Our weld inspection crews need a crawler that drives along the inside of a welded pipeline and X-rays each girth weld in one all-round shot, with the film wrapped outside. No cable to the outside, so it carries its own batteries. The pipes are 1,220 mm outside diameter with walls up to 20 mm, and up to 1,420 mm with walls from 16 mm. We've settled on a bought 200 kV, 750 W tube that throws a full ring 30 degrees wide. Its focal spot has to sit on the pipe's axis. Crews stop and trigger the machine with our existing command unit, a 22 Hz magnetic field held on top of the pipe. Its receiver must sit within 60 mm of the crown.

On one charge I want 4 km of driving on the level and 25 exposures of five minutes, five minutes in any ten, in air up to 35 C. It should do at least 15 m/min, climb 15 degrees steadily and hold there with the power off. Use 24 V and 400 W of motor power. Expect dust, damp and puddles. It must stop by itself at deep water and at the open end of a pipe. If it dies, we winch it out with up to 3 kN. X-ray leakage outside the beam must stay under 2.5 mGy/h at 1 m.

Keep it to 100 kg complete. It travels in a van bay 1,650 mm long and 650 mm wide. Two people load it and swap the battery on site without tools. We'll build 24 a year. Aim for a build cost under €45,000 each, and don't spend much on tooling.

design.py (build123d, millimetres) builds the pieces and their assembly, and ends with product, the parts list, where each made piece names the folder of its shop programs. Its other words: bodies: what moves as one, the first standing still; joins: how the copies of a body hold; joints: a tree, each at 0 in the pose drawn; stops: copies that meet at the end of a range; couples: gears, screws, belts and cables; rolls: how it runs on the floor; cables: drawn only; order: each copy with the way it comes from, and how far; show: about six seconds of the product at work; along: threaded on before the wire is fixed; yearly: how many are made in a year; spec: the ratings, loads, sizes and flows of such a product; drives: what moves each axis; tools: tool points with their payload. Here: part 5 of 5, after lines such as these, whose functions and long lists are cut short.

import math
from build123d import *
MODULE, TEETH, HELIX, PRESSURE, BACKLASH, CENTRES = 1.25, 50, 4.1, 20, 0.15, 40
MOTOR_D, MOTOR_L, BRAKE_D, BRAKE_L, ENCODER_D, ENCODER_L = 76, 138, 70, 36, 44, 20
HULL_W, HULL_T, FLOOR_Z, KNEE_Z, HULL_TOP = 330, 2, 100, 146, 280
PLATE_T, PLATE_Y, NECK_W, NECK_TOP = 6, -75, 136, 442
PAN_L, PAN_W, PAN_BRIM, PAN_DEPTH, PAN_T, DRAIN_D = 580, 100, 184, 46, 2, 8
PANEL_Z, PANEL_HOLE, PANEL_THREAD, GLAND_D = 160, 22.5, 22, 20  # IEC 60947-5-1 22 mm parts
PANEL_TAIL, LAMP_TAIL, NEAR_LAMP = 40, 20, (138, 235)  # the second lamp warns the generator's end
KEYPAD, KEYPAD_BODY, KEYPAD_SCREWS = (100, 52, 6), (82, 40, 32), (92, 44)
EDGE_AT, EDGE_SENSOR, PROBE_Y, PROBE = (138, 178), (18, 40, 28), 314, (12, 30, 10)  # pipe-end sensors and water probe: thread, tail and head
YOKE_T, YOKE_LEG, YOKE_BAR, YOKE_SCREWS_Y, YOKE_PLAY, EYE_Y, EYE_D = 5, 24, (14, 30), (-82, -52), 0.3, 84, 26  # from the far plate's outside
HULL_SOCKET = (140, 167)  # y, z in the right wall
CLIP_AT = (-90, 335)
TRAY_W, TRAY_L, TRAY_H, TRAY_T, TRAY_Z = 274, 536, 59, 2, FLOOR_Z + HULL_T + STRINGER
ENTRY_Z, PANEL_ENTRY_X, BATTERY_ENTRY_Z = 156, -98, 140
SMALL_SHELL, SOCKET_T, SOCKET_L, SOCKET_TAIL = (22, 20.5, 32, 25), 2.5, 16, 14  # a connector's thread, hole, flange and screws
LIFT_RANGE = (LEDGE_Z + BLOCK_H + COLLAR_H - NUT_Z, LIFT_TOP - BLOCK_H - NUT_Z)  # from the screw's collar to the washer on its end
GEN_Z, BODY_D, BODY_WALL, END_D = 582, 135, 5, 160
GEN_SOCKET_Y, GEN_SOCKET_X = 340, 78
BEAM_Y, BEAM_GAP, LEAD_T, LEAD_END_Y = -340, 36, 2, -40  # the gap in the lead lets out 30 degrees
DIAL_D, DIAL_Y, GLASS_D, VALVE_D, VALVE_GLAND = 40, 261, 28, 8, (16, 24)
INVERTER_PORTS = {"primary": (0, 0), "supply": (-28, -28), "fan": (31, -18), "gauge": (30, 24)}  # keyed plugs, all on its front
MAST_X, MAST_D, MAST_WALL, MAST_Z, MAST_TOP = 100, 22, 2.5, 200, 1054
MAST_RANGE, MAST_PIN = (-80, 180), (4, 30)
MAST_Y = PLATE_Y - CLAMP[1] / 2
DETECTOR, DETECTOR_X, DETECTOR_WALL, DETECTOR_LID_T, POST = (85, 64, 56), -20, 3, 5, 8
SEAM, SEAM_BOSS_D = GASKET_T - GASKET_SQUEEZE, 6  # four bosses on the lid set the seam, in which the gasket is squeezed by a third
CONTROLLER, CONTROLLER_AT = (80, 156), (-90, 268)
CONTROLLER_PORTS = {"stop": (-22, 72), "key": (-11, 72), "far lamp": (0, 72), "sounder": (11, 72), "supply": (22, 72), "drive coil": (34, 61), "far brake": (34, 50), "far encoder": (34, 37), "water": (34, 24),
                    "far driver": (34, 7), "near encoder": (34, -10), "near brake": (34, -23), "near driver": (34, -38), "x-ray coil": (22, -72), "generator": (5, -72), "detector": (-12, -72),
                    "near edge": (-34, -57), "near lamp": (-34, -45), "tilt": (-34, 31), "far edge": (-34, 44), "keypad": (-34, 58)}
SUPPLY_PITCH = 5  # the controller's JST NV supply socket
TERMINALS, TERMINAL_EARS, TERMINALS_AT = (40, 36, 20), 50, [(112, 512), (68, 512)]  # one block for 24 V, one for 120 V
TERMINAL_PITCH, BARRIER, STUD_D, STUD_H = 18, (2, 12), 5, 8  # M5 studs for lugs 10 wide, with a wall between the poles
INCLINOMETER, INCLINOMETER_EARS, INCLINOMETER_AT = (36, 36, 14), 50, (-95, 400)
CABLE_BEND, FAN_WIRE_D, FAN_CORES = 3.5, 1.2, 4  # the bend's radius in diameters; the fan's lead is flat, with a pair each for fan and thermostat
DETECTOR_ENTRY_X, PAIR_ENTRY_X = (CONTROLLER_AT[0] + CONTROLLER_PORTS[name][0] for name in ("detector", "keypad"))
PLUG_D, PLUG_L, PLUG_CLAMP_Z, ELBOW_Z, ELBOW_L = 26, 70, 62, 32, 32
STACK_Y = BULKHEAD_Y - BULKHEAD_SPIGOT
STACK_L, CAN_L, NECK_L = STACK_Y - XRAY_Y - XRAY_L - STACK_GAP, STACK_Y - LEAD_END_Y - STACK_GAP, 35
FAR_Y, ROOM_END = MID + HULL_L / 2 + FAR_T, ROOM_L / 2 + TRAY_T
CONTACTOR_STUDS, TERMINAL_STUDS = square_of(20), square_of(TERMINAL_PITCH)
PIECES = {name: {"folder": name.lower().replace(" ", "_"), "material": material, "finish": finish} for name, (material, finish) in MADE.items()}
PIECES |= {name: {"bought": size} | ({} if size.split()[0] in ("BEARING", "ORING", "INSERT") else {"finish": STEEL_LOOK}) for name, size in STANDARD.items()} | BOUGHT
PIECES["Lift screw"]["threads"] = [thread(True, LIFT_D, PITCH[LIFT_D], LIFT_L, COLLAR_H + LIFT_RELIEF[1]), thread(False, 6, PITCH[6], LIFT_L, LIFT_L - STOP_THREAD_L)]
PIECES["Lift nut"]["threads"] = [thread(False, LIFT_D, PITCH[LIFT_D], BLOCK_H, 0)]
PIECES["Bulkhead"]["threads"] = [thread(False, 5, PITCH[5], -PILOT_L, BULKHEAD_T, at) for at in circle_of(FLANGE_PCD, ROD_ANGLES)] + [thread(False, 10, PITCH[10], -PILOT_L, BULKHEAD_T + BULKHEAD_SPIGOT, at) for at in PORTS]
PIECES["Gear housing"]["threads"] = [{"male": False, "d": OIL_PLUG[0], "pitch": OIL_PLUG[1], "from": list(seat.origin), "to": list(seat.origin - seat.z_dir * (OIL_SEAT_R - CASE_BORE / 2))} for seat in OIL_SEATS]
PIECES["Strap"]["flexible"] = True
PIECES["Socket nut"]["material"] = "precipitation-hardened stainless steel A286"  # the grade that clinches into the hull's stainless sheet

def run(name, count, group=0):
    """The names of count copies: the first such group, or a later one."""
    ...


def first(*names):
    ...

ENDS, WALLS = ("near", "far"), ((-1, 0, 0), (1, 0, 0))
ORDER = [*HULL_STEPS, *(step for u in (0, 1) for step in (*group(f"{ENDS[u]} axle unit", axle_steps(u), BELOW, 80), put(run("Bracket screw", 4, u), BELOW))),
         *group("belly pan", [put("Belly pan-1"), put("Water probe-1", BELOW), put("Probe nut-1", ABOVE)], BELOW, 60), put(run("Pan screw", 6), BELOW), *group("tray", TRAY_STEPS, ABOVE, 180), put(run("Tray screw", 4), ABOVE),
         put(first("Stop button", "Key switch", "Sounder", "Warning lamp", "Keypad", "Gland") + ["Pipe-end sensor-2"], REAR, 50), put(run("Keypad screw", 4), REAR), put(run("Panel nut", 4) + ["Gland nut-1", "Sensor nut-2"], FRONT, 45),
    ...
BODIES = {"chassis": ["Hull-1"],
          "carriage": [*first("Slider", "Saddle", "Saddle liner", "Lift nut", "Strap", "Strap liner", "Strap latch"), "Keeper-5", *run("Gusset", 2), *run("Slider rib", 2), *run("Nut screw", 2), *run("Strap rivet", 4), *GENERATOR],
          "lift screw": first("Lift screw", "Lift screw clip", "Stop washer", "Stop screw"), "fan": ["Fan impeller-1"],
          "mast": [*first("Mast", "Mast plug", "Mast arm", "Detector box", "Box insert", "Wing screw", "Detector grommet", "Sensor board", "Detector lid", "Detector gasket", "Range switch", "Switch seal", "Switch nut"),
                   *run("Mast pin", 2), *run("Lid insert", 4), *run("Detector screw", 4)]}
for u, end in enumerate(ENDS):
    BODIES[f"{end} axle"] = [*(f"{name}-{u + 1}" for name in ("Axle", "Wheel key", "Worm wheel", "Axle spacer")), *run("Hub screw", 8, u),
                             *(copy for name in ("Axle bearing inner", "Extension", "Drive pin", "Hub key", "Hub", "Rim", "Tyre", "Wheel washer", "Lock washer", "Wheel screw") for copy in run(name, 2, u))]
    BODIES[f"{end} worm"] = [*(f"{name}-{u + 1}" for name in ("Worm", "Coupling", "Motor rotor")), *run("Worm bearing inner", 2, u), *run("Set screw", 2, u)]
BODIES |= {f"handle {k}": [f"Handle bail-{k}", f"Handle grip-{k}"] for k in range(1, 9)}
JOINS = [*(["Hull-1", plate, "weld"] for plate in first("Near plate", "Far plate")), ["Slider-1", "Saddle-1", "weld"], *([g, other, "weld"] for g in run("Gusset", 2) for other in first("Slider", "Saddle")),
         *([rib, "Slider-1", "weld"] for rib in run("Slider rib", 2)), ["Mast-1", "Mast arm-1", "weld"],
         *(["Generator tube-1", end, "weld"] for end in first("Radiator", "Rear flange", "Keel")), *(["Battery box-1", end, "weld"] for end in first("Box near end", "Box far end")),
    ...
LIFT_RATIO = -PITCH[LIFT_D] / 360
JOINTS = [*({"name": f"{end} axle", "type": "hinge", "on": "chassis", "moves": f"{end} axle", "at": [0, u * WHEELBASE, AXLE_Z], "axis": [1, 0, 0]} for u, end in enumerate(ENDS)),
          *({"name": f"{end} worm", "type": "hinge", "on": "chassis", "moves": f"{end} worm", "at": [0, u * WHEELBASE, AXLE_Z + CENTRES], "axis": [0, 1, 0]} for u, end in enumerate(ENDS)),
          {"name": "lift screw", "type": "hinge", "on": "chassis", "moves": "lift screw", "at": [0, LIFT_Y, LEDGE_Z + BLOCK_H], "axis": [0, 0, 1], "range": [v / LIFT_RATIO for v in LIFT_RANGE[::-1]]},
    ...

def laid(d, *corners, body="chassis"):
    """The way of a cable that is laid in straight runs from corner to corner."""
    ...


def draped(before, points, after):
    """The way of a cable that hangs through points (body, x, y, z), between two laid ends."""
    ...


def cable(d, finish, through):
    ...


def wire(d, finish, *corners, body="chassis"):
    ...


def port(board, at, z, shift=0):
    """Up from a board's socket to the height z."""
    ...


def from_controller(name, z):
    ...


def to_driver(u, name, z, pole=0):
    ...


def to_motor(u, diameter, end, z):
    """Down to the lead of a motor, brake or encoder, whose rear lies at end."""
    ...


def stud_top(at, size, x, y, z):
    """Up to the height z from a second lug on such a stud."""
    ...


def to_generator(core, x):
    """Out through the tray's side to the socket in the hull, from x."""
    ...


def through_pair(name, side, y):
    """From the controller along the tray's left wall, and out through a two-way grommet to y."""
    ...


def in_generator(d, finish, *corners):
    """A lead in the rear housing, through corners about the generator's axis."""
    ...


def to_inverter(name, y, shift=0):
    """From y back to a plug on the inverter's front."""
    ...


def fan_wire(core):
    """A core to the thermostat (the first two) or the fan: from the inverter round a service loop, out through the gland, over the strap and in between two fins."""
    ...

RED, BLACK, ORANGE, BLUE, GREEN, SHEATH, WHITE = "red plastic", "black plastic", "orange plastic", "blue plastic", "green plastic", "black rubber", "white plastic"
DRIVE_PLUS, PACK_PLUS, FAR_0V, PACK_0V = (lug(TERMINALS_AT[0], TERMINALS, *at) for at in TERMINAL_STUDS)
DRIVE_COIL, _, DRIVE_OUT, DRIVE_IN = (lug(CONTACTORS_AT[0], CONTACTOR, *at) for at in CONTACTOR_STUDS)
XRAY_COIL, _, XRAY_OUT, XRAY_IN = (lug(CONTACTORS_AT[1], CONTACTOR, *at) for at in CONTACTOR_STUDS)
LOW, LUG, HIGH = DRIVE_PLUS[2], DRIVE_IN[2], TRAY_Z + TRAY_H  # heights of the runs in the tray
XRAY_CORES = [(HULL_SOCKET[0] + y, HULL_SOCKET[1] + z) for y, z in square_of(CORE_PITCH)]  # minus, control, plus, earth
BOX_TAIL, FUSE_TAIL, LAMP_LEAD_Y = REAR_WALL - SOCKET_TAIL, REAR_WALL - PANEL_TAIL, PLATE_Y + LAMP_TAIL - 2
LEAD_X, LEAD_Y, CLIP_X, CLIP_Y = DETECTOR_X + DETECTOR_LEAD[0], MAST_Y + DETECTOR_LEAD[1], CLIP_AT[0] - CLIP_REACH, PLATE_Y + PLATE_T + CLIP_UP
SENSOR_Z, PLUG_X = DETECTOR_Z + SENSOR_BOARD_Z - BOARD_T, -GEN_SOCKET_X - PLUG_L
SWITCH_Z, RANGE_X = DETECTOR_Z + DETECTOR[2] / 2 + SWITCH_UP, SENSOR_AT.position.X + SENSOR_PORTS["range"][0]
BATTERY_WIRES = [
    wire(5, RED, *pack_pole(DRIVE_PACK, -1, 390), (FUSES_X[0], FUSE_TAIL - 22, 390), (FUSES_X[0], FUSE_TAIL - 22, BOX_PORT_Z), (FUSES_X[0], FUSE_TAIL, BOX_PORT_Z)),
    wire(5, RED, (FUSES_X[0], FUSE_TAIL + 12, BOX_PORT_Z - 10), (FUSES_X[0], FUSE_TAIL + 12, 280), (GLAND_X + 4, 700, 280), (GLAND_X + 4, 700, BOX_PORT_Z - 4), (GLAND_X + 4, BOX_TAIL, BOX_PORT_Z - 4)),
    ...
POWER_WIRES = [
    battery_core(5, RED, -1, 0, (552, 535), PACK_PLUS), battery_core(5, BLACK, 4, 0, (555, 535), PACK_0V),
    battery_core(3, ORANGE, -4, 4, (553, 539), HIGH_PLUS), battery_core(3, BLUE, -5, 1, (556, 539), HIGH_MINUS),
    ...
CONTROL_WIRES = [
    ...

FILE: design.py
    wire(3, SHEATH, *through_pair("keypad", -1, 655), (PAIR_ENTRY_X, 680, 174), (0, 700, 174), (0, FAR_Y - KEYPAD_BODY[2], 174)),
    wire(3, SHEATH, *through_pair("far edge", 1, 652), (PAIR_ENTRY_X, 675, 180), (EDGE_AT[0], 695, EDGE_AT[1]), (EDGE_AT[0], FAR_Y - EDGE_SENSOR[1], EDGE_AT[1])),
    wire(3, SHEATH, *through_pair("near edge", -1, 40), (PAIR_ENTRY_X, 15, EDGE_AT[1]), (EDGE_AT[0], 10, EDGE_AT[1]), (EDGE_AT[0], PLATE_Y + EDGE_SENSOR[1], EDGE_AT[1])),
    wire(3, SHEATH, *through_pair("near lamp", 1, 46), (PAIR_ENTRY_X, 21, 184), (110, 16, 184), (110, LAMP_LEAD_Y, 184), (110, LAMP_LEAD_Y, NEAR_LAMP[1]), (NEAR_LAMP[0] - PANEL_THREAD / 2 + 1, LAMP_LEAD_Y, NEAR_LAMP[1])),
    wire(3, SHEATH, *from_controller("tilt", 168), *stud_top(INCLINOMETER_AT, INCLINOMETER, 0, 0, 168)[::-1]),
    wire(3, SHEATH, *from_controller("water", 160), (0, PROBE_Y, 160), (0, PROBE_Y, FLOOR_Z - PAN_DEPTH + PROBE[1])),
    *(wire(2.5, finish, *port(CONTROLLER_AT, CONTROLLER_PORTS["supply"], z, shift), (-60, PACK_PLUS[1] - STUD_D / 2, z), *stud_top(TERMINALS_AT[0], TERMINALS, *TERMINAL_STUDS[stud], z)[::-1])
      for finish, stud, z, shift in ((RED, 1, 168, SUPPLY_PITCH / 2), (BLACK, 3, 172, -SUPPLY_PITCH / 2))),
    *(wire(3, SHEATH, *from_controller(f"{end} brake", 160), *to_motor(u, BRAKE_D, MOTOR_L + BRAKE_L, 160)) for u, end in enumerate(ENDS)),
    *(wire(3, SHEATH, *from_controller(f"{end} encoder", 164), *to_motor(u, ENCODER_D, MOTOR_L + BRAKE_L + ENCODER_L, 164)) for u, end in enumerate(ENDS)),
    *(wire(4, SHEATH, *from_controller(f"{end} driver", HIGH), *to_driver(u, "control", HIGH)) for u, end in enumerate(ENDS)),
    wire(3, SHEATH, *from_controller("drive coil", 169), (40, 415, 169), (DRIVE_COIL[0], 424, LUG + 4), DRIVE_COIL),
    wire(3, SHEATH, *from_controller("x-ray coil", LUG), (XRAY_COIL[0] - 25, 160, LUG), (XRAY_COIL[0], 160, LUG), XRAY_COIL),
    wire(3, SHEATH, *from_controller("generator", XRAY_CORES[1][1]), *to_generator(1, CONTROLLER_AT[0] + CONTROLLER_PORTS["generator"][0])),
    *(wire(1.2, WHITE, (DETECTOR_X + 13 - SEAM, y, SWITCH_Z), (RANGE_X, y, SWITCH_Z), (RANGE_X, y, SENSOR_Z), body="mast") for y in (MAST_Y - 1.25, MAST_Y + 1.25)),
    *(in_generator(3, finish, (SOCKET_TAIL - GEN_SOCKET_X, GEN_SOCKET_Y, z), (-52, GEN_SOCKET_Y, z), (-52, 250, z + INVERTER_PORTS["supply"][1]), *to_inverter("supply", 250, z))
      for finish, z in ((BLUE, -6), (ORANGE, -2), (SHEATH, 2), (GREEN, 6))),  # the inverter's leads are long enough to be plugged while it is held behind the housing
    in_generator(6, SHEATH, (0, STACK_Y + NECK_L, 0), (0, 256, 0), (-42, 256, 0), (-42, 256, 42), (0, 256, 42), *to_inverter("primary", 256)),
    in_generator(2, SHEATH, (54, DIAL_Y, DIAL_D / 2), (54, DIAL_Y, 39), (54, 330, 39), (54, 330, 24), (54, 266, 24), *to_inverter("gauge", 266))]
GENERATOR_LEAD = draped(laid(12, (PLUG_X, GEN_SOCKET_Y, GEN_Z), (PLUG_X - 5, GEN_SOCKET_Y, GEN_Z), body="carriage"),
                        [("carriage", *p) for p in ((-204, 325, 573), (-240, 275, 551), (-253, 215, 535), (-235, 165, 541), (-199, 135, 567), (-144, 115, 610), (-89, 105, 641), (-33, 100, 657), (30, 86, 653),
                                                    (69, 72, 627), (100, 58, 568))] + [("chassis", 128, 65, 470), ("chassis", 175, 80, 385), ("chassis", 195, 96, 290)],
                        laid(12, (HULL_W / 2 + ELBOW_Z, HULL_SOCKET[0], 205), (HULL_W / 2 + ELBOW_Z, HULL_SOCKET[0], HULL_SOCKET[1] + ELBOW_L)))
SLACK_LOOP = [(x, CLIP_Y + 2, z) for x, z in ((-22, 420), (-22, 275), (-56, 275), (-56, 400))]  # behind the near plate; it pays out as the mast rises
DETECTOR_CABLE = draped(laid(4.5, (LEAD_X, LEAD_Y, SENSOR_Z), (LEAD_X, LEAD_Y, MAST_TOP - 10), body="mast"),
                        [("mast", -15, -75, 976), *(("carriage", *p) for p in ((-7, -60, 878), (0, -40, 781), (-7, -25, 719), (-31, -15, 669), (-67, -10, 630), (-93, -12, 582), (-102, -20, 538), (-84, -35, 506))),
                         ("carriage", -44, -55, 474)],
                        laid(4.5, *SLACK_LOOP, (CLIP_X, CLIP_Y, CLIP_AT[1] + 24), (CLIP_X, CLIP_Y, ENTRY_Z), *from_controller("detector", ENTRY_Z)[::-1]))
CABLES = [*BATTERY_WIRES, *POWER_WIRES, *CONTROL_WIRES, cable(12, SHEATH, GENERATOR_LEAD), cable(4.5, SHEATH, DETECTOR_CABLE), *(fan_wire(core) for core in range(FAN_CORES))]

AXLE_TORQUE = math.floor(0.76 * TEETH * 0.55)  # N m: the motor's rated torque through the worm at 55 per cent
product = {
    "name": "X-ray pipeline crawler", "yearly": 24, "pieces": PIECES, "bodies": BODIES, "joins": JOINS, "joints": JOINTS,
    "stops": [*({"joint": "generator height", "at": at, "between": ["Lift nut-1", stop]} for at, stop in zip(LIFT_RANGE, first("Lift screw", "Stop washer"))),
              {"joint": "detector height", "at": MAST_RANGE[0], "between": ["Mast pin-2", "Mast clamp-1"]}, {"joint": "detector height", "at": MAST_RANGE[1], "between": ["Mast pin-1", "Mast clamp-1"]}],
    "couples": [*({"follows": f"{end} worm", "drive": f"{end} axle", "ratio": TEETH, "between": [f"Worm-{u + 1}", f"Worm wheel-{u + 1}"]} for u, end in enumerate(ENDS)),
                {"follows": "generator height", "drive": "lift screw", "ratio": LIFT_RATIO, "between": ["Lift nut-1", "Lift screw-1"]}],
    "drives": [*({"joint": f"{end} axle", "by": [f"Motor-{u + 1}", f"Motor rotor-{u + 1}"], "rated": AXLE_TORQUE, "peak": 2 * AXLE_TORQUE, "speed": 2500 * 6 / TEETH, "brake": True} for u, end in enumerate(ENDS)),
               {"joint": "fan", "by": ["Fan frame-1", "Fan impeller-1"], "rated": 0.03, "peak": 0.04, "speed": 4500 * 6}],
    "rolls": {"along": [0, 1, 0], "wheels": [[f"{end} axle", *run("Tyre", 2, u)] for u, end in enumerate(ENDS)]},
    "tools": [{"on": "X-ray tube-1", "at": [0, BEAM_Y, GEN_Z], "payload_kg": 0}],  # the focal spot; the payload is the generator itself
    "cables": CABLES, "order": ORDER,
    "show": [{"move": {"lift screw": LIFT_RANGE[0] / LIFT_RATIO, "detector height": -60}, "seconds": 1}, {"move": {"lift screw": 0, "detector height": 80, "handle 6": -90}, "seconds": 1},
             {"move": {"roll": -500, "fan": 1440}, "seconds": 2}, {"move": {"roll": -420, "fan": 2160}, "seconds": 0.8}, {"move": {"fan": 3600}, "light": True, "seconds": 1.2, "steady": True}],
    "spec": {"grams": 100000, "volts": 24, "watts": 400,
             "loads": [*({"joint": f"{end} axle", "newton_metres": 2 * AXLE_TORQUE} for end in ENDS), {"in": "Generator tube-1", "bar": 4},
                       {"on": "Tow yoke-1", "newtons": 3000, "way": [0, 1, 0], "at": [0, FAR_Y + EYE_Y + EYE_D / 2, TRAY_Z + YOKE_T / 2]}],
             "work": [{"drive": "lift screw", "by": "hand", "out": "generator height", "travel": LIFT_RANGE[1] - LIFT_RANGE[0], "newtons": 300}]}}
